We supply teaching, water and quality-control laboratories, and many of their benches have no power or charger. They need a manual bulb pipette controller: a squeezed bulb does the sucking, and one hand does the rest.

1. Work with glass and plastic pipettes of 0.1 to 100 mL, whose mouth ends measure 4 to 8 mm outside. Pushing one in takes 20 N at most.
2. One squeeze of at most 50 N fills a 10 mL pipette. Larger ones may take several. Lift a water column of 500 mm.
3. The thumb of the holding hand selects fill, hold and deliver, with variable speed and no more than 10 N. Let go, it returns to hold.
4. In hold, no drop falls in 30 s.
5. The last drop can be blown out with at least 0.2 mL of air.
6. Overfilled liquid must not reach the mechanism. Whatever stops it has a standard connection and is changed by hand after taking off one part.
7. Everything that liquid can reach stands 121 °C steam for 20 minutes. The rest is wiped with 70% ethanol.
8. No longer than 240 mm, no wider than 65 mm in any direction, no heavier than 130 g.
9. It survives 50 N of push along the pipette, and 50 N of thumb force at either end of the control's travel.
10. Use from cold room to summer bench, 0 to 35 °C.
11. 50,000 a year, at a factory cost of €8 or less, assembled and tested, with tooling spread over three years.

Our shop has CNC milling and turning, plastic and rubber moulding, laser cutting, ultrasonic and hot-plate welding, pad printing and assembly benches. Regular suppliers cover castings, stampings, extrusions, springs, seals, membranes, fasteners and packaging.

---

**1. What the liquid asks of the air**

A 500 mm water column needs 1000 × 9.81 × 0.5 = 4.9 kPa. The valves must hold that without a drop falling, and the thumb must meter it. The two abuse loads are 50 N up the pipette and 50 N on the thumb control at its stop.

**2. Bulb, handle and pipette in one line**

- A bulb beside the handle would measure about 50 + 41 = 91 mm across, against 65 allowed. So the bulb sits on top, the valves in a waisted handle and the pipette in the nose.
- Filling 100 mL in one squeeze loses too. A hand expels about a third of a bulb, so it would hold 300 mL. Even at 65 mm outside, with rounded ends that leave about 73% of a cylinder, that is 300,000 / (0.73 × 2,770) = 148 mm long, on 127 mm of handle and nose: 275 mm.
- The chosen bulb is 50 mm across under its ribs, holds about 94 mL and gives up about 30 mL a squeeze. Large pipettes take several squeezes.

**3. A bulb that pulls back**

- The wall's own spring makes the suction. I use silicone of 70 Shore A, 2.8 mm thick. Soft PVC would be cheaper but stiffens towards 0 °C.
- It is moulded over a core. The core is 44.4 mm wide and leaves through a 30.6 mm neck, a stretch of 45%.
- I estimate 8 kPa with 30 mL squeezed out, still to be tested.
- Air leaves through an umbrella valve in the plug that closes the neck.

**4. Fill, hold and deliver without a sliding seal at the ports**

- A spool with O-rings is the obvious valve. Its rings would cross port edges dry, and the squeeze that stops leaks would also be the thumb's drag.
- Instead, two sprung poppets face each other on one axis with the lever's finger between them. Up opens the pipette to the bulb, down opens it to the room. Released, the springs shut both valves and centre the lever.
- The finger has 0.3 mm of play to each rod, so each spring bears on its own seat and not on the lever.
- Each spring is 0.5 mm stainless wire, 6 mm outside, with 9 active coils: 70,000 × 0.5⁴ / (8 × 5.5³ × 9) = 0.37 N/mm. Pressed from 20.5 to 12 mm it gives 3.1 N. At the full 4.7 mm lift it gives 4.8 N.
- Suction of 8 kPa on the 5.6 mm bead lifts with only 0.008 × 24.6 = 0.2 N.

**5. Slow enough to stop on the mark**

- A bare poppet opens too fast: 0.1 mm of lift gives π × 5.6 × 0.1 = 1.8 mm².
- So each seat also carries a thin lip round the rod, and air passes it only through a V-notch that deepens along the rod. At full lift the notch is about 1 mm deep: 0.58 × 1² = 0.6 mm².
- The same seat, used a third time, seals the suction rod against the room. One mould makes all three.
- Stems and lever are acetal, which slides dry.

**6. An airtight valve unit at this price**

- Screwed caps would need gaskets and more handling. Body and caps are all ABS and are joined by ultrasonic welds. Lands stop each cap, which sets the squeeze of the seats at 0.4 of 2 mm.
- The price is that the unit can't be opened for repair.
- It can be leak-tested before it goes into the handle.

**7. The thumb's 50 N stays out of the valves**

- The stub's 9 mm foot runs in a 19 mm slot, so the shell stops it after 5 mm each way. The finger feels only spring and lips.
- With 50 N at the stub's very tip, 6 mm above its blend, the 4.4 mm section sees 300 / 8.4 = 36 MPa. Acetal yields at about 65.
- The lever's plate covers the slot throughout the travel.

**8. Blowing out the last drop**

A silicone dome above the lever opens into the pipette's air path. Pressed in by 5 mm, its crown, 7.2 mm in inner radius, folds over a 2.5 mm cap: 2 × 0.125 = 0.25 mL.

**9. Where overfilled liquid stops**

- A bought disc filter, 3 µm oleophobic PTFE in PP with Luer slip ends, sits above a silicone pipette adapter. A plain hydrophobic membrane would stop only watery liquid: ethanol wets it and passes. A 3 µm pore that ethanol doesn't wet holds it back up to 4 × 0.022 / 0.000003 = 29,000 Pa at best, against the bulb's 8,000.
- The adapter's mouth narrows from 9.3 to 4.3 mm over 22 mm, then to a 2 mm throat that stops a thin pipette short of the filter.
- Unscrewing the nose cone frees both. The adapter grips the filter over a longer length than the socket above does, so the filter should come out with it.
- The pipette's push goes through adapter and filter into a floor across both shells. Each half carries 25 N about 7 mm from the wall. Over 20 mm of width and 1.7 mm of thickness that is 175 / 9.6 = 18 MPa, against about 40 for ABS.

**10. A handle without screws**

- Two ABS shells, 2 mm thick, part through the axis. Each carries half of both neck threads, so their moulds need no unscrewing.
- Six tabs align them and four hooks inside the necks hold them. Cone and ring then bind the necks.
- Cone and ring are PP. Their threads are only 0.85 mm deep, so they strip off plain cores.

**Making**

- Injection moulding: shells, cone, ring, plug, valve body, caps, lever, stems and gland bush. Bores and ribs are drafted, and openings lie along the pull or get a side core.
- Rubber moulding: bulb, dome, seats, umbrella, socket and adapter. Flash is kept off the sealing faces.
- Coiled by a supplier: two springs.
- Bought: the filter and one 10 × 1.5 mm silicone O-ring.

**Assembly**

1. Hook the lever into the valve body from the side.
2. Drop the rod seal and gland bush into the suction barrel.
3. Add seat, stem and spring at each end, and weld on the caps.
4. Fit the O-ring, filter socket and dome, then test for leaks.
5. Lay the unit in the rear shell and snap on the front shell.
6. Pull the umbrella into the plug. Fold the bulb's flange through the ring and push the plug into the neck.
7. Push the plug's spigot over the suction cap and tighten the ring.
8. Push in filter and adapter, screw on the cone, and do a drip test.

**Check against the brief**

1. Mouth ends over 4.3 and up to 8 mm: they fit the taper; grip and tightness are to be tested. A 4 mm end passes it and seats only on the steeper cone before the throat, with 0.3 mm of play round it: the taper must end under 4 mm, and the grip is to be tested. The 20 N push: to be tested.
2. One squeeze for 10 mL, at most 50 N, 500 mm column: to be tested. If suction falls evenly, and the 64 mL of air left in the bulb expands by about 3 mL, 8 × 17/30 = 4.5 kPa remains after 10 mL. That carries 460 mm, more than a 10 mL pipette's length. The full 500 mm needs 4.9 kPa, so a larger pipette that tall takes another squeeze.
3. Thumb force of 10 N and variable speed: to be tested. Spring and lips make about 6.2 N, and guide friction may add a third, giving 8.3 N. The return to hold with dry lips is the first thing to try.
4. No drop in 30 s: to be tested, with the leak rate of the welds.
5. Blow-out of 0.2 mL: 0.25 mL worked out, to be tested.
6. Barrier with Luer ends behind one screwed part: met for watery samples. Water, at about 109° on PTFE, is held up to 4 × 0.072 × 0.33 / 0.000003 = 32,000 Pa, against the bulb's 8,000. With ethanol and the laboratories' other solvents the oleophobic membrane is to be tested before release, at the bulb's full suction, before and after steam; it may cost more than a plain one. Changing the filter by hand: to be tested. Only 27 mm is clear between the hooks, so the common syringe filters of 29 mm and more don't fit. The pulls, about 11 N at the socket and 25 N off the adapter, are estimates to be tested. A tight socket could keep the filter; its 3.6 mm band must then be widened.
7. Steam: met in material by the silicone adapter, the PTFE and PP filter and the PP cone: PP melts only near 160 °C, and silicone stands 200. The ABS handle can only be wiped; ethanol on its tightened threads is to be tested.
8. Size: met, 214 mm long of 240 and about 58 mm deep over the dome of 65. Mass: met, 110 g of 130.
9. Abuse loads: lever and floor hold by the sums above. The bought filter, the slot's ends in the front shell and the valve body, which steadies the lever's plate when the thumb tilts it, also lie in these load paths and are to be tested.
10. 0 to 35 °C: silicone stays soft throughout. Bulb and seats are to be tested cold.
11. €8: not costed. Before release, 17 moulds spread over 150,000 pieces, the filter's price and the time for assembly and test must be added up. Shared seats, stems and springs, stripped threads and a screwless handle serve it.

One more point stays open: each bead sinks 0.1 mm as it shuts and sweeps 24.6 × 0.1 = 2.5 µL. That is invisible in a 10 mL pipette but 2.5% of a 0.1 mL one. For that the bead must be narrower or sink less, and the laboratories have yet to say what error they allow.

design.py (build123d, millimetres) builds the pieces and their assembly, and ends with product, the parts list, where each made piece names the folder of its shop programs. Its other words: bodies: what moves as one, the first standing still; joins: how the copies of a body hold; joints: a tree, each at 0 in the pose drawn; after: joints that move first; holds_by: the pair that keeps a setting, or hand, or load; stops: copies that meet at the end of a range; followers: pushed along until they touch; springs: their two ends; order: each copy with the way it comes from, and how far; show: about six seconds of the product at work; stands: false if it is held, hung or bolted down; comes_out: pulls right out; limbs: a latch, tab or flap that bends as part of its piece; yearly: how many are made in a year; spec: the ratings, loads, sizes and flows of such a product; lead: screwed in along its way. Part 1 of 2:

FILE: design.py
"""Manual bulb pipette controller, 0.1 to 100 mL, upright as it is held.

The squeezed bulb stores suction. The lever slides between two sprung poppets: up joins the
pipette to the bulb, down joins it to the room. The dome blows out the last drop.
"""
from functools import cache

from build123d import *


DRAFT, DRAFT_ANGLE = 0.01, 0.6  # bores, sleeves and ribs: mm a mm, and degrees
SLOPE = 0.05  # draft of the shells' shoulders
PLAY, RUN, ROOT_R = 0.1, 0.15, 0.4  # RUN: a side, where moulded pieces slide or nest
SHORE_A = 50  # all silicone but the bulb's
RIBS, GRIP_W, GRIP_H, GRIP_FLARE = 12, 3.1, 0.6, 0.15  # ribs round bulb, ring and cone

# Both threads are coarse moulded ridges, split over the two shells, and so shallow that ring and cone strip off their cores
THREAD_DEPTH, THREAD_PLAY, FLANK = 0.85, 0.15, 0.58  # flanks of 30 degrees
MALE_TURNS, FEMALE_TURNS = 2, 1.5

# Nose cone; heights from its tip
CONE_H, CONE_WALL, CONE_GRIP, TIP_R = 37.5, 2, 8.5, 1.2
CONE = [(11.7, 0), (14, 8), (17.6, 18), (19.9, 27.5), (20.3, 32), (20.5, CONE_H)]
LIP_T, LIP_BORE, FINS, FIN_T, FIN_H, FIN_LEAD = 1.8, 13, 6, 1.4, 26, 8  # hold the adapter, and lead it to the centre
NOSE_D, NOSE_PITCH, NOSE_L, NOSE_BORE, NOSE_START = 36, 3, 9, 30, 1.1  # right-hand thread

# Shells; heights from the lower shoulder
SHELL_H, WALL, SHOULDER_R = 82, 2, 3.7
WAIST = [(20.5, 0), (20.5, 18), (20.9, 35), (21.7, 48), (23.2, 61), (25.2, 71), (28.2, SHELL_H)]
NECK_D, NECK_PITCH, NECK_L, NECK_BORE, NECK_START = 42, 2, 6.5, 36.4, 1.7  # right-hand thread
HOLLOW_FLOOR = [(-17, -20), (-17, 5), (-17, 28), (-17.8, 42), (-20.2, 56), (-25.2, 70), (-30.5, 80)]  # y, z
HOLLOW_Z, HOLLOW_W, HOLLOW_L, HOLLOW_BLEND = 50, 24, 52, 6  # the thumb hollow's oval
HOLLOW_RUN = 2.6  # its wall, mm a mm of depth
SLOT_Z, SLOT_L, SLOT_W = 45, 19, 4.8
DOME_Z, DOME_D = 66, 16.4
TICK_X, TICK_PITCH, TICK_W, TICK_T, TICK_DEPTH = 7, 7.7, 4, 1.1, 0.3  # the lever's three positions
RIB_T, CRADLE_T, FLOOR_T, FLOOR_BORE, RAIL_Z, RAIL_L = 1.2, 1, 1.3, 6, 42, 26
TABS, TAB_L, TAB_T, TAB_H = (0.12, 0.4, 0.68), 5, 1.2, 2  # places as shares of the waist
HOOK_W, HOOK_T, HOOK_H, HOOK_ROOT, BARB, BARB_Z = 4, 1, 6.3, 8, 0.5, 4.3  # each catches 0.4 deep, bent by 3%
HOOKS = [(NOSE_BORE, HOOK_W / 2 + 2 * PLAY - NOSE_L), (NECK_BORE, SHELL_H + NECK_L - HOOK_W / 2 - 2 * PLAY)]  # bore and height

# Locking ring; heights from its lower edge
RING_H, RING_GAP, RING_WIDEST, RING_EDGE_R = 11, 0.7, 3.5, 0.6  # it comes tight on the bulb's flange, short of the shoulder
RING = [(23, 0), (23.4, RING_WIDEST), (22.7, 7.5), (21.1, RING_H)]
RING_BORE, RING_ROOM, RING_LIP_R = 36.4, 39.8, 0.5

# Bulb; heights from the underside of its flange
FLANGE_D, FLANGE_T, FLANGE_SQUEEZE, FLANGE_BLEND, BULB_BORE = 38.6, 2.3, 0.35, 0.6, 30.6
BULB_WALL, BULB_SHORE_A = 2.8, 70  # the thickest wall that strips off the core; it draws 8 kPa
BULB = [(17.5, FLANGE_T), (21.2, 9.5), (24.2, 22), (25, 36), (24, 53), (20.8, 67), (15.2, 77.5), (8, 84), (0, 86.3)]
BULB_ENDS = [(0.5, 0.85), (-1, 0)]  # its direction at neck and crown
BULB_RIB_D, BULB_RIB_H, BULB_RIB_SPAN = 3.6, 0.8, (0.09, 0.78)  # the span as shares of the outline

# Bulb plug and exhaust valve
PLUG_T, COLLAR_H, COLLAR_T, COLLAR_GRIP = 1.5, 3.2, 1.4, 0.4  # the bulb's neck is gripped between collar and ring
SPIGOT_D, SPIGOT_L = 15.4, 10
UMBRELLA_Y, UMBRELLA_D, UMBRELLA_H, UMBRELLA_STEM, UMBRELLA_BEAD, UMBRELLA_TAIL = 12.3, 8.2, 1.1, 2, 0.4, 8
UMBRELLA_PRESS, EXHAUST_D, EXHAUST_PITCH = 0.3, 1.4, 5  # its rim lifts at about 3 kPa

# Valve unit; heights from the middle of the lever's finger, outward both ways
VALVE_Z, TRAVEL, END_PLAY, FINGER_T, VALVE_WALL = 53, 5, 0.5, 2, 1.6
FINGER_GAP = 0.3  # to each stem, so that each spring bears on its own seat
ROD_D, TAPER_L, HEAD_D, HEAD_FLATS, HEAD_T, PILOT_H, STEM_CORE_D = 3, 1, 7.8, 6.6, 2, 2.5, 2
BEAD_D, BEAD_SINK = 5.6, 0.1  # the bead under the head shuts the valve, and sweeps under 3 microlitres as it sinks into the seat
NOTCH_Z, NOTCH_L, NOTCH_ANGLE = 3.1, 6, 12  # just open at rest, 0.6 mm2 at full lift
SEAT_Z, GLAND_Z, SEAT_D, SEAT_T, SEAT_SQUEEZE = 18, 10, 10.2, 2, 0.4
SEAT_BORE, SEAT_ROOT, SEAT_LIP, SEAT_WALL = 2.6, 3.6, 2, 0.55  # the lip grips the rod with 0.6 to 0.9 N, clamped or not, and runs dry
CLAMP_D, RIDGE_H, RIDGE_W = 9.1, 0.5, 0.9  # a narrow ridge clamps each seat, so that its rubber has room to move
BARREL_BORE, POCKET_D, BUSH_WALL, BUSH_FLAT = 10.5, 5, 1.2, 4.7
PORT_Z, VENT_Z, PORT_D, DUCT_D, DUCT_BORE = 16, 12, 2, 6.6, 4  # the duct to the dome passes over the lever's plate
RISER_Y, RISER_D, RISER_BORE, CHANNEL_H, KEY_H = -9, 7.2, 4.8, 4, 1
SPRING_D, SPRING_WIRE, SPRING_COILS, SPRING_FREE, SPRING_L = 6, 0.5, 9, 20.5, 12  # 3.1 N shut, 4.8 N open; two dry lips drag 1.4 N
BODY_TOP, LID_T, LEDGE, SPRING_RIB_H = 23, 1.5, 1.5, 1.5
SLEEVE_BORE, CAP_HOLE, THIMBLE_D, THIMBLE_RING = 8.2, 4.6, 10.3, 10
CORD, GROOVE_Z, GROOVE_DEPTH, GROOVE_W, GROOVE_WALL = 1.5, 27.5, 1.2, 2, 1.2  # the spigot's O-ring, squeezed by 20%
DIRECTOR_W, DIRECTOR_MELT, TRAP_W, TRAP_DEPTH = 0.7, 0.3, 1.2, 0.25  # ultrasonic welds of the caps
LIFT = TRAVEL - FINGER_GAP
WINDOW = FINGER_T / 2 + TRAVEL + END_PLAY
BUSH_Z = GLAND_Z + SEAT_T
BUSH_L = SEAT_Z - BUSH_Z
HEAD_Z = SEAT_Z + SEAT_T - BEAD_SINK
CAP_Z = SEAT_Z + SEAT_T - SEAT_SQUEEZE
SPRING_Z = HEAD_Z + HEAD_T
BODY_FOOT = SPRING_Z + SPRING_L + SPRING_RIB_H
BARREL_R = BARREL_BORE / 2 + VALVE_WALL
SEAMS = [(0, BARREL_R), (RISER_Y, RISER_D / 2)]  # y and radius of the welds round barrel and riser
CRADLE_Z = (LID_T + CRADLE_T / 2 + 2 * RUN - BODY_FOOT, DOME_Z - VALVE_Z)

# Lever and dome; y from the product's axis
STUB_D, STUB_Y, STUB_R = 4.4, -24, 1.8
DOME_SKIRT = 6
FOOT_Y, FOOT_BLEND = -16, 2  # the stub's foot, deep in the slot
PLATE_W, PLATE_T, PLATE_UP, PLATE_DOWN, CHEEK_T, FINGER_FRONT, FINGER_BACK = 16, 1.8, 15, 19, 2.4, -4.5, 2.8
DOME_Y, DOME_WALL, DOME_FLANGE_D, DOME_FLANGE_T, DOME_BORE = -16.3, 1, 19, 1.4, 13.4
BOSS_D, BOSS_L, BOSS_WALL = 14.6, 5, 1.3  # the dome is stretched over it
PLATE_Y = RISER_Y - RISER_D / 2 - RUN
GUIDE_Y = PLATE_Y - PLATE_T - RUN
DOME_PLANE = Plane((0, DOME_Y, DOME_Z - VALVE_Z), x_dir=(1, 0, 0), z_dir=(0, -1, 0))  # on the valve body
DUCT_PLANE = DOME_PLANE.shift_origin((0, DOME_Y, PORT_Z))

# Adapter, filter and socket; the cone squeezes adapter and filter against the shells' floor
ADAPTER_D, ADAPTER_L, ADAPTER_FLANGE_D, ADAPTER_FLANGE_T, ADAPTER_SQUEEZE = 17.5, 36, 21, 2, 0.8
MOUTH_D, MOUTH_END, MOUTH_L = 9.3, 4.3, 22  # rubber nose for serological pipettes
THROAT_D, THROAT_L = 2, 2  # stops mouth ends of 4 short of the filter
HUB_BORE, HUB_DEPTH = 5.6, 8.5  # grips twice as hard as the socket, so the filter comes out with the adapter
FILTER_D, FILTER_T, HUB_D, HUB_L = 25, 4, 6.7, 8
LUER_TIP, LUER_MOUTH, LUER_L, LUER_BORE, LUER_TAPER = 3.96, 4.3, 9, 2.2, 0.06  # Luer slip, ISO 80369-7
CUP_D, CUP_L = 8.4, 9  # on the vent cap
SOCKET_D, SOCKET_L, SOCKET_FLANGE, SOCKET_BORE, SOCKET_BAND, LEAD_IN = 9, 4, 1.5, 3.6, 1.4, 0.8

# Places in the product
CONE_TURN, RING_TURN = 19, 7  # where their threads come tight
VALVE_AT = CONE_H + VALVE_Z
RING_AT = CONE_H + SHELL_H + RING_GAP
PLUG_AT = CONE_H + SHELL_H + NECK_L
BULB_AT = PLUG_AT + PLUG_T - FLANGE_SQUEEZE / 2
ADAPTER_AT = LIP_T - ADAPTER_SQUEEZE
FILTER_AT = ADAPTER_AT + ADAPTER_L
SOCKET_AT = VALVE_AT - BODY_FOOT - LID_T - CUP_L - SOCKET_FLANGE
FLOOR_Z = FILTER_AT + FILTER_T + FLOOR_T / 2 + DRAFT * FILTER_D / 2 - CONE_H
RING_CLAMP = PLUG_AT + PLUG_T + FLANGE_T - FLANGE_SQUEEZE - RING_AT
SPIGOT_STEP = VALVE_AT + GROOVE_Z + GROOVE_W + GROOVE_WALL + 2 * END_PLAY - PLUG_AT


def turned(*outline):
    """The solid of revolution about Z of an outline of (r, z), or (r, z, radius) at a rounded corner."""
    with BuildPart() as solid:
        with BuildSketch(Plane.XZ) as section:
            Polygon(*[corner[:2] for corner in outline], align=None)
            for r, z, radius in (corner for corner in outline if len(corner) == 3):
                fillet(section.vertices().sort_by_distance((r, z))[0], radius)
        revolve(axis=Axis.Z)
    return solid.part


def flank(points, inset=0):
    """The solid about Z inside a smooth curve through (r, z)."""
    with BuildPart() as solid:
        with BuildSketch(Plane.XZ):
            with BuildLine():
                side = Spline([(r - inset, z) for r, z in points])
                Polyline(side @ 1, (0, points[-1][1]), (0, points[0][1]), side @ 0)
            make_face()
        revolve(axis=Axis.Z)
    return solid.part


def grip_rib(points, top, end, flare):
    """A raised rib on a flank: square at its top, where it is wider by flare a side, and round about its lower end."""
    half = GRIP_W / 2
    with BuildPart() as rib:
        with BuildSketch(Plane.XZ.offset(NOSE_D / 2)):
            with BuildLine():
                Polyline((-half, end), (-half - flare, top), (half + flare, top), (half, end))
                ThreePointArc((half, end), (0, end - half), (-half, end))
            make_face()
        extrude(amount=10)
        add(flank(points, -GRIP_H), mode=Mode.INTERSECT)
        crest = rib.faces().sort_by(Axis.Y)[0]
        fillet(crest.edges().sort_by(Axis.Z)[:-1], ROOT_R)
    return rib.part


def thread_ridge(d, pitch, start, turns, inside=False):
    """The ridge of a thread of major diameter d, rising from the height start at the rear."""
    way = -1 if inside else 1
    crest = d / 2 - (THREAD_DEPTH - THREAD_PLAY) * inside
    half, depth = (pitch / 2 - FLANK * (THREAD_DEPTH - THREAD_PLAY) - THREAD_PLAY) / 2, THREAD_DEPTH + 2 * PLAY
    with BuildPart() as ridge:
        with BuildLine():
            Helix(pitch, pitch * turns, crest, center=(0, 0, start))
        with BuildSketch(Plane.XZ):
            with Locations((crest, start)):
                Polygon((0, -half), (0, half), (-way * depth, half + FLANK * depth), (-way * depth, -half - FLANK * depth), align=None)
        sweep(is_frenet=True)
    return Rot(0, 0, 90) * ridge.part


def make_nose_cone():
    thread, thread_z, lip, lead = NOSE_D / 2 + THREAD_PLAY, CONE_H - NOSE_L - 1, LIP_BORE / 2, 0.6
    rim = [(r, CONE_H + SLOPE * (r - WAIST[0][0])) for r in (thread + lead, NECK_D)]  # lies on the shells' shoulder
    with BuildPart() as fin:
        with BuildSketch(Plane.XY.offset(LIP_T)):
            with Locations((ADAPTER_D / 2 + 2 * PLAY, 0)):
                Rectangle(10, FIN_T, align=(Align.MIN, Align.CENTER))
        extrude(amount=FIN_H - LIP_T, taper=DRAFT_ANGLE)
        split(bisect_by=Plane((ADAPTER_D / 2, 0, FIN_H - FIN_LEAD), z_dir=(1, 0, -FLANK)))
        add(flank(CONE, CONE_WALL / 2), mode=Mode.INTERSECT)
    with BuildPart() as cone:
        add(flank(CONE))
        fillet(cone.edges().sort_by(Axis.Z)[0], TIP_R)
        with PolarLocations(0, RIBS):
            add(grip_rib(CONE, CONE_H, CONE_H - CONE_GRIP, GRIP_FLARE))
        with BuildSketch(Plane.XZ) as room:
            with BuildLine():
                wall = Spline((CONE[0][0] - CONE_WALL + lead, LIP_T), *[(r - CONE_WALL, z) for r, z in CONE[1:3]], (thread - lead, thread_z))
                Polyline(wall @ 1, (thread, thread_z), (thread + 1.5 * DRAFT * NOSE_L, CONE_H - lead), *rim, (0, rim[1][1]), (0, 0), (lip + lead, 0), (lip, lead), (lip, LIP_T), wall @ 0)
            make_face()
            fillet(room.vertices().sort_by_distance(wall @ 0)[0], 2 * ROOT_R)
        revolve(axis=Axis.Z, mode=Mode.SUBTRACT)
        with PolarLocations(0, FINS):
            add(fin.part)
        add(thread_ridge(NOSE_D, NOSE_PITCH, CONE_H - NOSE_L + NOSE_START + NOSE_PITCH / 2 - PLAY, FEMALE_TURNS, inside=True), rotation=(0, 0, -CONE_TURN))
    return cone.part


def make_locking_ring():
    thread, room, lip = NECK_D / 2 + THREAD_PLAY, RING_ROOM / 2, RING_BORE / 2
    with BuildPart() as ring:
        add(flank(RING))
        fillet(ring.edges().filter_by(GeomType.CIRCLE), RING_EDGE_R)
        with PolarLocations(0, RIBS):
            add(grip_rib(RING, RING_H - 0.8, RING_WIDEST, -GRIP_FLARE))
        add(turned((0, 0), (thread + ROOT_R, 0), (thread + 2 * DRAFT * NECK_L, ROOT_R), (thread, NECK_L, ROOT_R), (room, NECK_L), (room - PLAY, RING_CLAMP, ROOT_R),
                   (lip - RING_LIP_R, RING_CLAMP, RING_LIP_R), (lip + 1, RING_H), (0, RING_H)), mode=Mode.SUBTRACT)
        add(thread_ridge(NECK_D, NECK_PITCH, NECK_START - RING_GAP + PLAY, FEMALE_TURNS, inside=True), rotation=(0, 0, 180 - RING_TURN))
    return ring.part


def under_skin(share, depth):
    """The (r, z) that lies depth under the bulb's skin, at that share of its outline."""
    skin = Edge.make_spline([Vector(p) for p in BULB], [Vector(t) for t in BULB_ENDS], scale=False)
    point = skin @ share + (skin % share).rotate(Axis.Z, 90) * depth
    return point.X, point.Y


def bulb_room(depth=BULB_WALL):
    """The inside of the bulb, from its mouth up."""
    mouth = BULB_BORE / 2 + BULB_WALL - depth
    with BuildPart() as room:
        with BuildSketch(Plane.XZ):
            with BuildLine():
                side = Spline((mouth, COLLAR_H + 0.6), *[under_skin(k / 10, depth) for k in range(1, 11)], tangents=BULB_ENDS, tangent_scalars=(1, 1))
                Polyline(side @ 1, (0, 0), (mouth, 0), side @ 0)
            make_face()
        revolve(axis=Axis.Z)
    return room.part


def make_bulb():
    first, last = BULB_RIB_SPAN
    crest = [under_skin(first + (last - first) * k / 16, BULB_RIB_D / 2 - BULB_RIB_H) for k in range(17)]
    start, end = (under_skin(share, BULB_RIB_D / 2 + 0.2) for share in (first - 0.04, last + 0.04))
    with BuildPart() as rib:  # a round bead that sinks into the wall at both ends
        with BuildLine():
            path = Spline([(r, 0, z) for r, z in (start, *crest, end)])
        with BuildSketch(Plane(path @ 0, x_dir=(0, 1, 0), z_dir=path % 0)):
            Circle(BULB_RIB_D / 2)
        sweep()
    with BuildPart() as bulb:
        with BuildSketch(Plane.XZ) as outline:
            with BuildLine():
                skin = Spline(BULB, tangents=BULB_ENDS, tangent_scalars=(1, 1))
                Polyline(skin @ 1, (0, 0), (FLANGE_D / 2, 0), (FLANGE_D / 2, FLANGE_T), skin @ 0)
            make_face()
            fillet(outline.vertices().sort_by_distance(BULB[0])[0], FLANGE_BLEND)
        revolve(axis=Axis.Z)
        with PolarLocations(0, RIBS):
            add(rib.part)
        add(bulb_room(), mode=Mode.SUBTRACT)
    return bulb.part


def make_bulb_plug():
    """A disc under the bulb's flange, with a collar in its neck and a spigot over the suction cap"""
    collar, top, spigot = BULB_BORE / 2 + COLLAR_GRIP, PLUG_T + COLLAR_H, SPIGOT_D / 2
    seal, bore = THIMBLE_D / 2 + GROOVE_DEPTH, THIMBLE_D / 2 + 3 * PLAY
    with BuildPart() as plug:
        add(turned((seal + 0.5, -SPIGOT_L), (spigot - DRAFT * SPIGOT_L, -SPIGOT_L), (spigot, 0, 0.2), (FLANGE_D / 2, 0), (FLANGE_D / 2, PLUG_T),
                   (collar, PLUG_T, 0.2), (collar - DRAFT * COLLAR_H, top, LEAD_IN), (collar - COLLAR_T + PLAY, top), (collar - COLLAR_T, PLUG_T, ROOT_R),
                   (bore + PLAY, PLUG_T), (bore, SPIGOT_STEP), (seal - DRAFT * (SPIGOT_L + SPIGOT_STEP), SPIGOT_STEP, ROOT_R), (seal, LEAD_IN - SPIGOT_L)))
        with Locations(Pos(0, UMBRELLA_Y) * Rot(0, 180, 0)):
            CounterSinkHole(UMBRELLA_STEM / 2, UMBRELLA_STEM / 2 + UMBRELLA_BEAD, PLUG_T)
            with GridLocations(EXHAUST_PITCH, 0, 2, 1):
                Hole(EXHAUST_D / 2, PLUG_T)
    return plug.part


def make_umbrella_valve():
    """Lets the air out of the squeezed bulb; its bead, pulled through by the tail, keeps its rim pressed on the plug"""
    rim, stem, bead = UMBRELLA_D / 2, UMBRELLA_STEM / 2, UMBRELLA_STEM / 2 + UMBRELLA_BEAD
    with BuildPart() as valve:
        add(turned((0, -UMBRELLA_H), (bead, -UMBRELLA_H), (rim, -UMBRELLA_PRESS), (rim, UMBRELLA_PRESS), (rim - 0.4, UMBRELLA_PRESS), (stem, -0.6), (stem, PLUG_T),
                   (bead, PLUG_T), (bead, PLUG_T + UMBRELLA_BEAD), (bead / 2, 2 * PLUG_T), (bead / 2 - PLAY, UMBRELLA_TAIL), (0, UMBRELLA_TAIL)))
    return valve.part


@cache
def handle(inset=0):
    """The round, waisted handle with its two necks, or all that lies inset under its skin."""
    nose, neck = (r + (bore / 2 - r) * inset / WALL for r, bore in ((NOSE_D / 2 - THREAD_DEPTH, NOSE_BORE), (NECK_D / 2 - THREAD_DEPTH, NECK_BORE)))
    low = nose, inset - SLOPE * (WAIST[0][0] - inset - nose)
    high = neck, SHELL_H - inset + SLOPE * (WAIST[-1][0] - inset - neck)
    with BuildPart() as body:
        with BuildSketch(Plane.YZ) as outline:
            with BuildLine():
                waist = Spline([(r - inset, min(max(z, inset), SHELL_H - inset)) for r, z in WAIST])
                Polyline(waist @ 1, high, (neck, SHELL_H + NECK_L), (0, SHELL_H + NECK_L), (0, -NOSE_L), (nose, -NOSE_L), low, waist @ 0)
            make_face()
            for corner, radius in ((waist @ 1, SHOULDER_R - inset), (waist @ 0, 0.3 + inset / 3), (low, ROOT_R), (high, ROOT_R)):
                fillet(outline.vertices().sort_by_distance(corner)[0], radius)
        revolve(axis=Axis.Z)
    return body.part


def thumb_hollow(inset=0):
    """The scoop round the lever: an oval dish whose floor rises to the dome."""
    floor_y = HOLLOW_FLOOR[0][0] + inset
    with BuildPart() as scoop:
        for rise in (-1, 12):
            with BuildSketch(Plane.XZ.offset(rise - floor_y)):
                with Locations((0, HOLLOW_Z)):
                    Ellipse(HOLLOW_L / 2 + HOLLOW_RUN * rise, HOLLOW_W / 2 + HOLLOW_RUN * rise, rotation=90)
        loft()
        with BuildSketch(Plane.YZ.offset(-SHELL_H)):
            with BuildLine():
                floor = Spline([(y + inset, z) for y, z in HOLLOW_FLOOR])
                Polyline(floor @ 1, (-SHELL_H, HOLLOW_FLOOR[-1][1]), (-SHELL_H, HOLLOW_FLOOR[0][1]), floor @ 0)
            make_face()
        extrude(amount=2 * SHELL_H, mode=Mode.INTERSECT)
        if not inset:
            fillet(scoop.edges().sort_by(Axis.Y)[-1], HOLLOW_BLEND)
    return scoop.part


def neck_threads():
    """Each shell carries one half of both"""
    return [thread_ridge(NOSE_D, NOSE_PITCH, NOSE_START - NOSE_L, MALE_TURNS), thread_ridge(NECK_D, NECK_PITCH, SHELL_H + NECK_START, MALE_TURNS)]


def tab_places():
    """Along the inner edge of both seams"""
    seams = [Edge.make_spline([Vector(side * (r - WALL + 0.2), 0, z) for r, z in WAIST]) for side in (1, -1)]
    return [Plane(seam @ share, x_dir=seam % share, z_dir=(0, -1, 0)) for seam in seams for share in TABS]


def hook_places():
    """At both seams, just inside the mouth of each neck, with y outward and z toward the front"""
    return [Plane((side * (bore / 2 - ROOT_R), 0, z), x_dir=(0, 0, -side), z_dir=(0, -1, 0)) for bore, z in HOOKS for side in (1, -1)]


def hook(play=0):
    """A snap hook on a root that runs into the rear shell's neck; with play, its notch in the front shell's, open to the mouth"""
    half, lean = HOOK_W / 2 + 3 * play, DRAFT * (HOOK_ROOT + HOOK_H)
    back, catch, tip = -HOOK_T - PLAY - play, BARB_Z - 1.5 * play, HOOK_H + 2 * play
    with BuildPart() as arm:
        with BuildSketch(Plane.YZ):
            Polygon((back, -HOOK_ROOT), (WALL - BARB, 0), (play + ROOT_R, 0), (play + PLAY / 2, ROOT_R), (play, catch), (BARB + play, catch),
                    (BARB + play, BARB_Z + 0.3), (play - 0.3, tip), (back + lean, tip), align=None)
        extrude(amount=HOOK_W, both=True)
        with BuildSketch(Plane.XZ):
            Polygon((-half - lean, -HOOK_ROOT), (half + lean, -HOOK_ROOT), (half, tip), (-half, tip), align=None)
        extrude(amount=WALL, both=True, mode=Mode.INTERSECT)
    return arm.part


def bulkhead(side, z, thickness, bore):
    """A wall across the rear (1) or front (-1) shell, notched round the axis"""
    with BuildPart() as wall:
        with BuildSketch(Plane((0, 0, z), x_dir=(1, 0, 0), z_dir=(0, side, 0))):
            Rectangle(2 * WAIST[-1][0], thickness)
        extrude(amount=WAIST[-1][0], taper=-DRAFT_ANGLE)
        add(handle(WALL / 2), mode=Mode.INTERSECT)
        Cylinder(bore / 2, 2 * SHELL_H, mode=Mode.SUBTRACT)
    return wall.part


def bulkheads(side, cradles):
    """The floor takes the pipette's push through the filter and traps the socket; the cradles hold the valve body"""
    with BuildPart() as walls:
        add([bulkhead(side, VALVE_Z + z, CRADLE_T, 2 * (BARREL_R + RUN)) for z in cradles])
        with BuildSketch():
            SlotCenterPoint((0, RISER_Y / 2), (0, RISER_Y), RISER_D + 2 * RUN)
        extrude(amount=SHELL_H, mode=Mode.SUBTRACT)
        add(bulkhead(side, FLOOR_Z, FLOOR_T, FLOOR_BORE))
    return walls.part


def make_rear_shell():
    with BuildPart() as shell:
        add(handle())
        add(handle(WALL), mode=Mode.SUBTRACT)
        add(neck_threads())
        split(bisect_by=Plane.XZ, keep=Keep.BOTTOM)
        add(bulkheads(1, CRADLE_Z))
        for length, taper in ((TAB_H, 3), (-TAB_L, -DRAFT_ANGLE)):  # each tab, and its root on the wall
            with BuildSketch(*tab_places()):
                Rectangle(TAB_L, TAB_T)
            extrude(amount=length, taper=taper)
        add([place * hook() for place in hook_places()])
    return shell.part


def front_openings():
    """The lever's slot and the dome's hole, which widen outward."""
    with BuildPart() as openings:
        with BuildSketch(Plane.XZ.offset(-GUIDE_Y - PLAY)):
            with Locations((0, SLOT_Z)):
                SlotOverall(SLOT_L, SLOT_W, rotation=90)
        with BuildSketch(Plane.XZ.offset(DOME_FLANGE_T - DOME_Y - PLAY)):
            with Locations((0, DOME_Z)):
                Circle(DOME_D / 2 + RUN)
        extrude(amount=15, taper=-DRAFT_ANGLE)
    return openings.part


def make_front_shell():
    with BuildPart() as room:
        add(handle(WALL))
        add(thumb_hollow(WALL), mode=Mode.SUBTRACT)
    with BuildPart() as guides:
        with BuildSketch(Plane.XZ.offset(-GUIDE_Y)):  # collar and spine keep the lever's plate on the riser
            with Locations((0, SLOT_Z)):
                SlotOverall(SLOT_L + 2 * RIB_T, SLOT_W + 2 * RIB_T, rotation=90)
                Rectangle(RIB_T, SLOT_Z - VALVE_Z - CRADLE_Z[0], align=(Align.CENTER, Align.MAX))
        with BuildSketch(Plane.XZ.offset(-PLATE_Y)):  # rails beside the lever
            with Locations((0, RAIL_Z)), GridLocations(PLATE_W + RIB_T + 4 * PLAY, 0, 2, 1):
                Rectangle(RIB_T, RAIL_L)
        with BuildSketch(Plane.XZ.offset(DOME_FLANGE_T - DOME_Y)):  # keeps the dome's flange on its boss
            with Locations((0, DOME_Z)):
                Circle(DOME_FLANGE_D / 2)
        extrude(amount=15, taper=-DRAFT_ANGLE)
        add(handle(WALL / 2), mode=Mode.INTERSECT)
        add(bulkheads(-1, CRADLE_Z[:1]))
        add(thumb_hollow(WALL / 2), mode=Mode.SUBTRACT)
    with BuildPart() as ticks:  # fill, hold, deliver
        with BuildSketch(Plane.XZ.offset(-GUIDE_Y)):
            with Locations((TICK_X, SLOT_Z)):
                Rectangle(TICK_W, TICK_T)
                with PolarLocations(TICK_PITCH, 2, start_angle=90):
                    RegularPolygon(TICK_W / 3 ** 0.5, 3)
        extrude(amount=10)
        add(thumb_hollow(TICK_DEPTH), mode=Mode.INTERSECT)
    with BuildPart() as shell:
        add(handle())
        add(thumb_hollow(), mode=Mode.SUBTRACT)
        fillet(shell.edges(Select.NEW), HOLLOW_BLEND)
        add(room.part, mode=Mode.SUBTRACT)
        add(neck_threads())
        split(bisect_by=Plane.XZ, keep=Keep.TOP)
        add(guides.part)
        add([front_openings(), ticks.part], mode=Mode.SUBTRACT)
        with BuildSketch(*tab_places()):
            Rectangle(TAB_L + 2 * RUN, TAB_T + 2 * RUN)
        extrude(amount=TAB_H + 3 * PLAY, taper=3, mode=Mode.SUBTRACT)
        add([place * hook(PLAY) for place in hook_places()], mode=Mode.SUBTRACT)
    return shell.part


def ridge(d, z, way):
    """The outline of a narrow ring with its crest at z, standing up (1) or hanging down (-1), from the inside outward."""
    root = z - way * RIDGE_H
    return ((d - RIDGE_W) / 2, root), (d / 2 - RIDGE_W / 6, z), (d / 2 + RIDGE_W / 6, z), ((d + RIDGE_W) / 2, root)


def valve_bore(end, ledge, *clamp):
    """The stepped bore of one valve: the rod's guide, the pocket for a lip, the ledge for a seat, and the barrel."""
    guide, pocket, floor, bore = ROD_D / 2 + PLAY, POCKET_D / 2, GLAND_Z - SEAT_LIP - 3 * PLAY, BARREL_BORE / 2
    return turned((0, WINDOW), (guide, WINDOW), (guide, floor), (pocket - DRAFT * (ledge - floor), floor), (pocket, ledge), *clamp,
                  (bore, ledge), (bore + DRAFT * (end - ledge), end), (0, end))


def valve_passages():
    """The suction valve's bore; the vent valve's, with the riser; the dome's cup, with its duct over the riser to the suction valve."""
    bore, duct, back = BOSS_D / 2 - BOSS_WALL, DUCT_BORE / 2, DOME_Y + BARREL_R
    crest = GLAND_Z + SEAT_SQUEEZE
    with BuildPart() as lower:
        add(Rot(0, 180, 0) * valve_bore(BODY_FOOT, SEAT_Z))
        with BuildSketch(Plane.XY.offset(-BODY_FOOT)):
            with Locations((0, RISER_Y)):
                Circle(RISER_BORE / 2)
        extrude(amount=BODY_FOOT + PORT_Z, taper=DRAFT_ANGLE)
        with BuildSketch(Plane.XY.offset(-BODY_FOOT)):  # from the vent chamber to the riser
            Rectangle(PORT_D, -RISER_Y, align=(Align.CENTER, Align.MAX))
        extrude(amount=CHANNEL_H, taper=1)
    with BuildPart() as cup:
        add(DOME_PLANE * turned((0, 0), (bore - PLAY, 0, ROOT_R), (bore, BOSS_L), (0, BOSS_L)))
        add(DUCT_PLANE * turned((0, DOME_Y), (PORT_D / 2, DOME_Y), (PORT_D / 2, back), (duct, back), (duct + PLAY, 0), (0, 0)))
    return valve_bore(BODY_TOP, crest - RIDGE_H, *ridge(CLAMP_D, crest, 1)), lower.part, cup.part


def weld_flange(seams, z):
    with BuildPart() as flange:
        with BuildSketch(Plane.XY.offset(z)):
            for y, r in seams:
                with Locations((0, y)):
                    Circle(r + LEDGE)
        extrude(amount=LID_T)
    return flange.part


def along_seam(seams, *ends):
    """A band round the seams, between two (width, z)."""
    with BuildPart() as band:
        for way, mode in ((1, Mode.ADD), (-1, Mode.SUBTRACT)):
            add([Pos(0, y) * turned((0, ends[0][1]), *[(r + way * width / 2, z) for width, z in ends], (0, ends[1][1])) for y, r in seams], mode=mode)
    return band.part


def make_valve_body():
    """Two valves in line with the lever's window between them, a riser in front, and the dome's boss"""
    waist, collar = POCKET_D / 2 + VALVE_WALL, CRADLE_Z[0] + CRADLE_T / 2 + 2 * RUN
    boss, flange, guide = BOSS_D / 2, DOME_FLANGE_D / 2, ROD_D / 2 + VALVE_WALL
    with BuildPart() as body:
        add(turned((0, WINDOW), (guide, WINDOW), (BARREL_R, GLAND_Z - VALVE_WALL), (BARREL_R, BODY_TOP), (0, BODY_TOP)))
        add(turned((0, -WINDOW), (guide, -WINDOW), (waist, -WINDOW - 1), (waist, 3 - SEAT_Z, 1), (BARREL_R, VALVE_WALL - SEAT_Z), (BARREL_R, -BODY_FOOT), (0, -BODY_FOOT)))
        add([weld_flange(SEAMS[:1], BODY_TOP - LID_T), weld_flange(SEAMS, -BODY_FOOT)])
        add(turned((0, collar), (BARREL_R + LEDGE, collar), (BARREL_R + LEDGE, collar + 1), (BARREL_R, collar + 2), (0, collar + 2)))  # over the shells' cradles
        with Locations((0, RISER_Y, -BODY_FOOT)):
            Cylinder(RISER_D / 2, BODY_FOOT + PORT_Z + END_PLAY, align=(Align.CENTER, Align.CENTER, Align.MIN))
        with BuildSketch(Plane.YZ):  # web round the lever's window
            with Locations((RISER_Y, 0)):
                Rectangle(BARREL_R - 3 * PLAY - RISER_Y, 2 * SEAT_Z, align=(Align.MIN, Align.CENTER))
                Rectangle(FINGER_BACK + 0.7 - RISER_Y, 2 * WINDOW + 1, align=(Align.MIN, Align.CENTER), mode=Mode.SUBTRACT)
        extrude(amount=VALVE_WALL / 2, both=True)
        add(DOME_PLANE * turned((0, -BOSS_WALL - PLAY), (flange, PLAY - BOSS_WALL), (flange, 0), (boss + DRAFT * BOSS_L, 0), (boss, BOSS_L, ROOT_R), (0, BOSS_L)))
        with BuildSketch(DUCT_PLANE):
            Circle(DUCT_D / 2)
        extrude(amount=DOME_Y)
        add(valve_passages(), mode=Mode.SUBTRACT)
        with BuildSketch(Plane.YZ):  # lets room air in over the vent seat
            with Locations((0, -VENT_Z)):
                Circle(PORT_D / 2)
        extrude(amount=BARREL_R, both=True, mode=Mode.SUBTRACT)
    return body.part


def cap(weld, seams, *outside):
    """A valve cap from the ridge on its sleeve, which clamps the seat, to its weld flange and on round its outside"""
    ceiling, sleeve, hole, bore = BODY_FOOT - CAP_Z, BARREL_BORE / 2 - PLAY, CAP_HOLE / 2, SLEEVE_BORE / 2
    seat, spring, trap = ceiling - SPRING_RIB_H, SPRING_D / 2 + RUN, weld + TRAP_DEPTH
    with BuildPart() as part:
        add(weld_flange(seams, weld))
        Hole(CLAMP_D / 2)
        add(turned(*ridge(CLAMP_D, 0, -1), (sleeve, LEAD_IN), (sleeve + DRAFT * weld, weld), *outside, (hole, ceiling + LID_T), (hole, ceiling), (bore - DRAFT * ceiling, ceiling, ROOT_R)))
        # the energy director as moulded: its tip, drawn into the body, melts into the trap until the lands on both sides stop the cap
        add(along_seam(seams, (TRAP_W, weld), (TRAP_W, trap)), mode=Mode.SUBTRACT)
        add(along_seam(seams, (PLAY, weld - DIRECTOR_MELT), (DIRECTOR_W, trap)))
        with BuildSketch(*[Plane.XZ.rotated((0, 0, 45 + 90 * k)) for k in range(4)]):  # four ribs seat the spring, and the air passes between them
            Polygon((hole + PLAY, ceiling), (hole + PLAY, seat), (spring, seat), (spring + 0.3, seat - SPRING_RIB_H),
                    (bore + 0.3, seat - SPRING_RIB_H), (bore + 0.3, ceiling), align=None)
        extrude(amount=0.5, both=True)
    return part.part


def make_suction_cap():
    """Its thimble carries the spigot's O-ring in a groove"""
    weld, low, top = BODY_TOP - CAP_Z, GROOVE_Z - CAP_Z, BODY_FOOT - CAP_Z + LID_T
    thimble, land, high = THIMBLE_D / 2, THIMBLE_D / 2 + GROOVE_DEPTH - 2 * PLAY, low + GROOVE_W
    with BuildPart() as part:
        add(cap(weld, SEAMS[:1], (BARREL_R, weld + LID_T), (land + PLAY / 2, weld + LID_T, 0.2), (land, low), (thimble, low, 0.2), (thimble, high, 0.2),
                (land, high), (land, high + GROOVE_WALL, ROOT_R), (thimble, high + GROOVE_WALL, 0.2), (thimble - DRAFT * (top - high), top, LEAD_IN)))
    return part.part


def cap_port():
    """Through the vent cap's sleeve, toward the riser."""
    with BuildPart() as port:
        with BuildSketch(Plane.XZ.offset(SLEEVE_BORE / 2 - 0.6)):
            with Locations((0, BODY_FOOT - CAP_Z - (CHANNEL_H + KEY_H) / 2)):
                Circle(PORT_D / 2)
        extrude(amount=30, taper=-DRAFT_ANGLE)
    return port.part


def make_vent_cap():
    weld, bore, boss = BODY_FOOT - CAP_Z, CUP_D / 2, CUP_D / 2 + VALVE_WALL
    floor, mouth = weld + LID_T, weld + LID_T + CUP_L
    with BuildPart() as part:
        add(cap(weld, SEAMS, (BARREL_R, floor), (boss, floor, ROOT_R), (boss - PLAY, mouth), (bore + 0.4, mouth), (bore + DRAFT * CUP_L, mouth - 0.5), (bore, floor, ROOT_R)))
        with BuildSketch(Plane.XY.offset(weld)):  # a key in the riser's mouth lines up seam and port
            with Locations((0, RISER_Y)):
                SlotOverall(RISER_BORE - 2 * PLAY, KEY_H)
        extrude(amount=-KEY_H)
        add(cap_port(), mode=Mode.SUBTRACT)
    return part.part


def make_valve_stem():
    """From the crest of its bead, which shuts on the seat. The head's corners run in the cap, and the rod never leaves the lips"""
    tip, top, core, pilot = FINGER_T / 2 + FINGER_GAP - HEAD_Z, HEAD_T + PILOT_H, STEM_CORE_D / 2, SPRING_D / 2 - SPRING_WIRE - RUN
    end, notch, root = (ROD_D / 2 + DRAFT * (z - tip / 2) for z in (tip + TAPER_L, -NOTCH_Z, RIDGE_H))
    with BuildPart() as stem:
        add(turned((0, tip), (end - 0.3, tip), (end, tip + TAPER_L), (root, RIDGE_H, ROOT_R), *ridge(BEAD_D, 0, -1), (HEAD_D / 2, RIDGE_H), (HEAD_D / 2, HEAD_T),
                   (pilot, HEAD_T), (pilot - 2 * PLAY, top), (core + PLAY, top), (core, HEAD_T / 2), (0, HEAD_T / 2)))
        Box(HEAD_FLATS, HEAD_FLATS, 2 * HEAD_Z, mode=Mode.INTERSECT)  # the air passes the flats
        with BuildSketch(Plane((notch, 0, -NOTCH_Z)).rotated((0, NOTCH_ANGLE, 0))):  # a V that deepens with the lift meters the air under the seat's lip
            Polygon((0, 0), (ROD_D, -FLANK * ROD_D), (ROD_D, FLANK * ROD_D), align=None)
        extrude(amount=-NOTCH_L, mode=Mode.SUBTRACT)
    return stem.part


def make_valve_seat():
    """A flat face for the stem's bead, and a thin conical lip round its rod. A third copy seals the suction stem's rod against the room"""
    bore, root = SEAT_BORE / 2, SEAT_ROOT / 2
    with BuildPart() as seat:
        add(turned((bore, -SEAT_LIP), (bore + SEAT_WALL, -SEAT_LIP), (root + SEAT_WALL, 0), (SEAT_D / 2, 0), (SEAT_D / 2, SEAT_T),
                   (root + 3 * PLAY, SEAT_T), (root, 0), (bore, 0.4 - SEAT_LIP)))
    return seat.part


def make_gland_bush():
    """A spool, alike at both ends, that the cap clamps between rod seal and suction seat; air passes round its waist and through it"""
    bore, rim = POCKET_D / 2, BARREL_BORE / 2 - PLAY
    end = [(bore + PLAY / 2, 0), (rim, 0), (rim, BUSH_WALL), (bore + BUSH_WALL, BUSH_WALL + PLAY)]
    with BuildPart() as bush:
        add(turned(*end, *[(r, BUSH_L - z) for r, z in end[::-1]], (bore, BUSH_L / 2)))
        with Locations(Plane.YZ.shift_origin((0, 0, BUSH_L / 2))):
            Hole(PORT_D / 2)
        split(bisect_by=Plane.XZ.offset(-BUSH_FLAT))  # a flat keeps the gate's scar off the barrel
    return bush.part


def make_valve_spring():
    with BuildPart() as spring:
        with BuildSketch():
            Circle(SPRING_D / 2)
            Circle(SPRING_D / 2 - SPRING_WIRE, mode=Mode.SUBTRACT)
        extrude(amount=SPRING_L)
    return spring.part


def make_lever():
    """About the middle of its finger, which hooks behind the riser between the two stems."""
    half, stub_z, face, root = PLATE_W / 2, SLOT_Z - VALVE_Z, PLATE_Y - PLATE_T, PLATE_Y - PLATE_T / 3
    lean, bottom, top = DRAFT * half, stub_z - PLATE_DOWN, stub_z + PLATE_UP
    with BuildPart() as stub:  # its foot meets the slot's ends, so the finger carries no more than a spring
        add(turned((0, -root), (SLOT_L, -root), (SLOT_L, -FOOT_Y), (STUB_D / 2, -FOOT_Y, FOOT_BLEND), (STUB_D / 2, -STUB_Y, STUB_R), (0, -STUB_Y)), rotation=(90, 0, 0))
        with BuildSketch(Plane.XZ):
            SlotOverall(SLOT_L - 2 * TRAVEL, SLOT_W - 2 * RUN, rotation=90)
        extrude(amount=-STUB_Y, mode=Mode.INTERSECT)
    with BuildPart() as lever:
        with BuildSketch(Plane.XY.offset(bottom)):  # plate that covers the slot at both ends of the travel
            Polygon((-half, PLATE_Y - lean), (-half, face + lean), (0, face), (half, face + lean), (half, PLATE_Y + lean), align=None)
        extrude(amount=top - bottom)
        with BuildSketch(Plane.YZ.offset(half)):  # cheek
            Polygon((root, bottom), (FINGER_FRONT, -WINDOW), (FINGER_BACK, -FINGER_T), (FINGER_BACK, FINGER_T), (FINGER_FRONT, FINGER_T), (root, top), align=None)
        extrude(amount=-CHEEK_T)
        with BuildSketch(Plane.XZ.offset(-FINGER_BACK)):  # finger
            Polygon(*[(x, side * (FINGER_T / 2 + DRAFT * x)) for x, side in ((-ROD_D, -1), (half - 1, -1), (half - 1, 1), (-ROD_D, 1))], align=None)
        extrude(amount=FINGER_BACK - FINGER_FRONT)
        with Locations((0, 0, stub_z)):
            add(stub.part)
    return lever.part


def dome_form(inset=0):
    r = DOME_D / 2 - inset
    with BuildPart() as form:
        with BuildSketch(Plane.XZ):
            with BuildLine():
                crown = CenterArc((0, DOME_SKIRT), r, 0, 90)
                Polyline(crown @ 1, (0, 0), (r, 0), crown @ 0)
            make_face()
        revolve(axis=Axis.Z)
    return form.part


def make_blow_out_dome():
    with BuildPart() as dome:
        add(dome_form())
        add(dome_form(DOME_WALL), mode=Mode.SUBTRACT)
        with BuildSketch():  # the flange seals on the boss
            Circle(DOME_FLANGE_D / 2)
            Circle(DOME_BORE / 2, mode=Mode.SUBTRACT)
        extrude(amount=DOME_FLANGE_T)
    return dome.part


def make_filter_socket():
    """Squeezed into the vent cap's cup, its flange over the shells' floor; a band in its bore seals on the filter's male Luer"""
    r, bore, band, top = SOCKET_D / 2, SOCKET_BORE / 2, LEAD_IN + SOCKET_BAND, SOCKET_FLANGE + SOCKET_L
    with BuildPart() as socket:
        add(turned((FLOOR_BORE / 2, 0), (r + LEDGE, 0), (r + LEDGE, SOCKET_FLANGE), (r, SOCKET_FLANGE), (r, top - LEAD_IN), (r - LEAD_IN, top),
                   (bore + LEAD_IN, top), (bore + LEAD_IN / 2, band + LEAD_IN), (bore, band), (bore, LEAD_IN)))
    return socket.part


def make_pipette_adapter():
    """Grips the pipette in its tapered mouth and the filter's hub in its upper bore"""
    r, flange, flange_z = ADAPTER_D / 2, ADAPTER_FLANGE_D / 2, ADAPTER_L - ADAPTER_FLANGE_T
    hub, hub_z = HUB_BORE / 2, ADAPTER_L - HUB_DEPTH
    with BuildPart() as adapter:
        add(turned((MOUTH_D / 2, 0), (r, 0, LEAD_IN), (r, flange_z, ROOT_R), (flange, flange_z), (flange, ADAPTER_L), (hub + LEAD_IN, ADAPTER_L),
                   (hub, ADAPTER_L - LEAD_IN), (hub, hub_z), (THROAT_D / 2, hub_z), (THROAT_D / 2, hub_z - THROAT_L), (MOUTH_END / 2, MOUTH_L)))
    return adapter.part


def make_filter():
    r, tip, bore = FILTER_D / 2, FILTER_T + LUER_L, LUER_BORE / 2
    with BuildPart() as disc:
        add(turned((LUER_MOUTH / 2, -HUB_L), (HUB_D / 2, -HUB_L), (HUB_D / 2, 0), (r, 0, 1), (r, FILTER_T, 1), ((LUER_TIP + LUER_TAPER * LUER_L) / 2, FILTER_T),
                   (LUER_TIP / 2, tip), (bore, tip), (bore, 0), ((LUER_MOUTH - LUER_TAPER * HUB_L) / 2, 0)))
    return disc.part


def make_spigot_o_ring():
    with BuildPart() as ring:
        Torus((THIMBLE_RING + CORD) / 2, CORD / 2)
    return ring.part

if __name__ == "__main__":
    up, down = Pos(0, 0, VALVE_AT), Pos(0, 0, VALVE_AT) * Rot(0, 180, 0)  # the suction valve, the vent valve
    stem, seat, spring = make_valve_stem(), make_valve_seat(), make_valve_spring()
    assembly = Compound(children=[
        Pos(0, 0, CONE_H) * make_rear_shell(),  # Rear shell-1
        Pos(0, 0, CONE_H) * make_front_shell(),  # Front shell-1
        Rot(0, 0, CONE_TURN) * make_nose_cone(),  # Nose cone-1
        Pos(0, 0, RING_AT) * Rot(0, 0, RING_TURN) * make_locking_ring(),  # Locking ring-1
        Pos(0, 0, BULB_AT) * make_bulb(),  # Bulb-1
        Pos(0, 0, PLUG_AT) * make_bulb_plug(),  # Bulb plug-1
        Pos(0, UMBRELLA_Y, PLUG_AT) * make_umbrella_valve(),  # Umbrella valve-1
        up * make_valve_body(),  # Valve body-1
        up * make_lever(),  # Lever-1
        up * DOME_PLANE.location * make_blow_out_dome(),  # Blow-out dome-1
        *[valve * Pos(0, 0, z) * seat for valve, z in ((up, SEAT_Z), (down, SEAT_Z), (up, GLAND_Z))],  # Valve seat
        *[valve * Pos(0, 0, HEAD_Z) * stem for valve in (up, down)],  # Valve stem
        *[valve * Pos(0, 0, SPRING_Z) * spring for valve in (up, down)],  # Valve spring
        up * Pos(0, 0, CAP_Z) * make_suction_cap(),  # Suction cap-1
        down * Pos(0, 0, CAP_Z) * make_vent_cap(),  # Vent cap-1
        up * Pos(0, 0, BUSH_Z) * make_gland_bush(),  # Gland bush-1
        up * Pos(0, 0, GROOVE_Z + GROOVE_W / 2) * make_spigot_o_ring(),  # Spigot O-ring-1
        Pos(0, 0, SOCKET_AT) * make_filter_socket(),  # Filter socket-1
        Pos(0, 0, FILTER_AT) * make_filter(),  # Filter-1
        Pos(0, 0, ADAPTER_AT) * make_pipette_adapter(),  # Pipette adapter-1
    ])


def made(name, material, finish, **grade):
    return {name: {"folder": name.lower().replace(" ", "_").replace("-", "_"), "material": material, "finish": finish, **grade}}


def put(way, *copies):
    return [{"put": [copy], "from": way, "travel": 45} for copy in copies]


WHITE, RED, AMBER, MILKY = "#d9dbd8 plastic", "#de453c plastic", "#8a6a38 plastic", "#d9dbe0 rubber"
UP, DOWN, FRONT = [0, 0, 1], [0, 0, -1], [0, -1, 0]
CONE_OFF, RING_OFF = 360 * NOSE_L / NOSE_PITCH, 360 * (NECK_L - RING_GAP) / NECK_PITCH
BULB_DENT, DOME_DENT, FLAP_LIFT = 35, 40, 30  # degrees
BULB_FOLD, DOME_FOLD, FLAP_ROOT = 14, 5, 1.5
ON_STUB, ON_ADAPTER = [0, STUB_Y + STUB_R, CONE_H + SLOT_Z], [ADAPTER_D / 2, 0, ADAPTER_L / 2]
GUIDES = [["Lever-1", "Valve body-1"], ["Lever-1", "Front shell-1"]]  # their friction adds a third to the force of spring and lips
IN_ADAPTER, IN_BULB = [0, 0, ADAPTER_AT + 3], [0, 0, BULB_AT + 30]

product = {
    "name": "Manual bulb pipette controller, 0.1 to 100 mL",
    "yearly": 50000,
    "stands": False,
    "pieces": {
        **made("Rear shell", "ABS", WHITE),
        **made("Front shell", "ABS", WHITE),
        **made("Nose cone", "PP", RED),
        **made("Locking ring", "PP", RED),
        **made("Bulb", "silicone", MILKY, shore_a=BULB_SHORE_A),
        **made("Bulb plug", "PP", "white plastic"),
        **made("Umbrella valve", "silicone", MILKY, shore_a=SHORE_A),
        **made("Valve body", "ABS", AMBER),
        **made("Lever", "acetal (POM)", AMBER),
        **made("Blow-out dome", "silicone", "#e8ecf4 rubber", shore_a=SHORE_A),
        **made("Valve seat", "silicone", MILKY, shore_a=SHORE_A),
        **made("Valve stem", "acetal (POM)", "white plastic"),
        **made("Valve spring", "stainless steel 304", "stainless steel"),
        **made("Suction cap", "ABS", AMBER),
        **made("Vent cap", "ABS", AMBER),
        **made("Gland bush", "ABS", AMBER),
        **made("Filter socket", "silicone", MILKY, shore_a=SHORE_A),
        **made("Pipette adapter", "silicone", MILKY, shore_a=SHORE_A),
        "Spigot O-ring": {"bought": f"ORING {THIMBLE_RING}x{CORD}", "material": "silicone"},
        "Filter": {"bought": "oleophobic PTFE disc filter for pipette controllers, 25 mm over its housing, 3 um, Luer slip", "material": "PP", "finish": "white plastic", "grams": 2.5},
    },
    "bodies": {"housing": ["Rear shell-1"], "lever": ["Lever-1"], "suction stem": ["Valve stem-1"], "vent stem": ["Valve stem-2"],
               "cone": ["Nose cone-1"], "adapter": ["Pipette adapter-1"], "filter": ["Filter-1"],
               "bulb unit": ["Locking ring-1", "Bulb-1", "Bulb plug-1", "Umbrella valve-1"]},  # only the rubber's grip turns these as one
    "joins": [
        ["Front shell-1", "Rear shell-1", "snap"],
        *[[copy, "Valve body-1", "weld"] for copy in ("Suction cap-1", "Vent cap-1")],  # ultrasonic
        # rubber, squeezed in or stretched on, and then trapped by the shells or the ring
        ["Filter socket-1", "Vent cap-1", "press"], ["Blow-out dome-1", "Valve body-1", "press"], ["Bulb-1", "Bulb plug-1", "press"],
        ["Umbrella valve-1", "Bulb plug-1", "snap"],
        ["Locking ring-1", "Bulb-1", "snap"],  # the flange is folded through the ring, which then clamps it on the plug
    ],
    "joints": [
        {"name": "lever", "type": "slide", "on": "housing", "moves": "lever", "at": [0, PLATE_Y, VALVE_AT], "axis": UP, "range": [-TRAVEL, TRAVEL]},
        {"name": "suction valve", "type": "slide", "on": "housing", "moves": "suction stem", "at": [0, 0, VALVE_AT + BUSH_Z], "axis": UP, "range": [0, TRAVEL]},
        {"name": "vent valve", "type": "slide", "on": "housing", "moves": "vent stem", "at": [0, 0, VALVE_AT - BUSH_Z], "axis": DOWN, "range": [0, TRAVEL]},
        {"name": "cone", "type": "screw", "on": "housing", "moves": "cone", "at": [0, 0, CONE_H], "axis": DOWN, "pitch": NOSE_PITCH,
         "range": [0, CONE_OFF], "comes_out": True},
        {"name": "ring", "type": "screw", "on": "housing", "moves": "bulb unit", "at": [0, 0, RING_AT], "axis": UP, "pitch": NECK_PITCH,
         "range": [0, RING_OFF], "comes_out": True},
        {"name": "filter", "type": "slide", "on": "housing", "moves": "filter", "at": [0, 0, SOCKET_AT], "axis": DOWN, "range": [0, LUER_L],
         "comes_out": True, "after": {"cone": CONE_OFF}, "holds_by": ["Filter socket-1", "Filter-1"]},  # gripped for the first 6 only
        {"name": "adapter", "type": "slide", "on": "filter", "moves": "adapter", "at": [0, 0, FILTER_AT], "axis": DOWN, "range": [0, HUB_L],
         "comes_out": True, "after": {"cone": CONE_OFF, "filter": LUER_L}, "holds_by": ["Pipette adapter-1", "Filter-1"]},
    ],
    "limbs": [
        {"name": "bulb", "of": "Bulb-1", "box": [[-BULB_FOLD, 0, BULB_FOLD], [BULB_FOLD, 30, 62]],
         "at": [0, BULB_BORE / 2, BULB_AT + BULB_FOLD], "axis": [1, 0, 0], "range": [0, BULB_DENT]},
        {"name": "dome", "of": "Blow-out dome-1", "box": [[-DOME_FOLD, -DOME_FOLD, DOME_SKIRT], [DOME_FOLD, DOME_FOLD, DOME_SKIRT + DOME_D]],
         "at": [0, DOME_Y - DOME_SKIRT - 3, CONE_H + DOME_Z + DOME_FOLD], "axis": [1, 0, 0], "range": [0, DOME_DENT]},
        {"name": "exhaust", "of": "Umbrella valve-1", "box": [[FLAP_ROOT, -UMBRELLA_D, -2], [UMBRELLA_D, UMBRELLA_D, 0.2]],
         "at": [FLAP_ROOT, UMBRELLA_Y, PLUG_AT - UMBRELLA_H], "axis": [0, 1, 0], "range": [0, FLAP_LIFT]},
    ],
    "stops": [{"joint": "lever", "at": at, "between": ["Lever-1", "Front shell-1"]} for at in (-TRAVEL, TRAVEL)]
    + [{"joint": "suction valve", "at": 0, "between": ["Valve stem-1", "Valve seat-1"]}, {"joint": "vent valve", "at": 0, "between": ["Valve stem-2", "Valve seat-2"]}],
    "followers": [{"joint": "suction valve", "between": ["Valve stem-1", "Lever-1"], "toward": -1},
                  {"joint": "vent valve", "between": ["Valve stem-2", "Lever-1"], "toward": -1}],
    "springs": [{"copy": copy, "from": ["housing", [0, 0, VALVE_AT + way * (SPRING_Z + SPRING_L)]], "to": [body, [0, 0, VALVE_AT + way * SPRING_Z]]}
                for copy, body, way in (("Valve spring-1", "suction stem", 1), ("Valve spring-2", "vent stem", -1))],
    "order": [
        {"group": "valve unit", "steps": [
            {"put": ["Valve body-1"]},
            *put([1, 0, 0], "Lever-1"),
            *put(UP, "Valve seat-3", "Gland bush-1", "Valve seat-1", "Valve stem-1", "Valve spring-1", "Suction cap-1", "Spigot O-ring-1"),
            *put(DOWN, "Valve seat-2", "Valve stem-2", "Valve spring-2", "Vent cap-1", "Filter socket-1"),
            *put(FRONT, "Blow-out dome-1")]},
        {"group": "plug", "steps": [{"put": ["Bulb plug-1"]}, *put(DOWN, "Umbrella valve-1")]},
        {"group": "bulb", "steps": [{"put": ["Bulb-1"]}, *put(DOWN, "Locking ring-1", "@plug")]},
        {"put": ["Rear shell-1"]},
        *put(FRONT, "@valve unit", "Front shell-1"),
        {"put": ["@bulb"], "from": UP, "travel": 15, "lead": NECK_PITCH, "at": [0, 0, RING_AT]},
        *put(DOWN, "Filter-1", "Pipette adapter-1"),
        {"put": ["Nose cone-1"], "from": DOWN, "travel": CONE_H, "lead": NOSE_PITCH, "at": [0, 0, CONE_H]},
    ],
    "show": [
        {"move": {"bulb": BULB_DENT / 2, "exhaust": FLAP_LIFT}, "seconds": 0.8},  # charge
        {"move": {"exhaust": 0}, "seconds": 0.2},
        {"move": {"lever": TRAVEL, "bulb": 0}, "seconds": 1.5},  # fill
        {"move": {"lever": 0}, "seconds": 0.8},  # hold
        {"move": {"lever": -TRAVEL}, "seconds": 1.3},  # deliver
        {"move": {"lever": 0}, "seconds": 0.8},
        {"move": {"dome": DOME_DENT / 4}, "seconds": 0.3},  # blow out
        {"move": {"dome": 0}, "seconds": 0.3},
    ],
    "spec": {
        "size": [54, None, 214], "grams": 110,
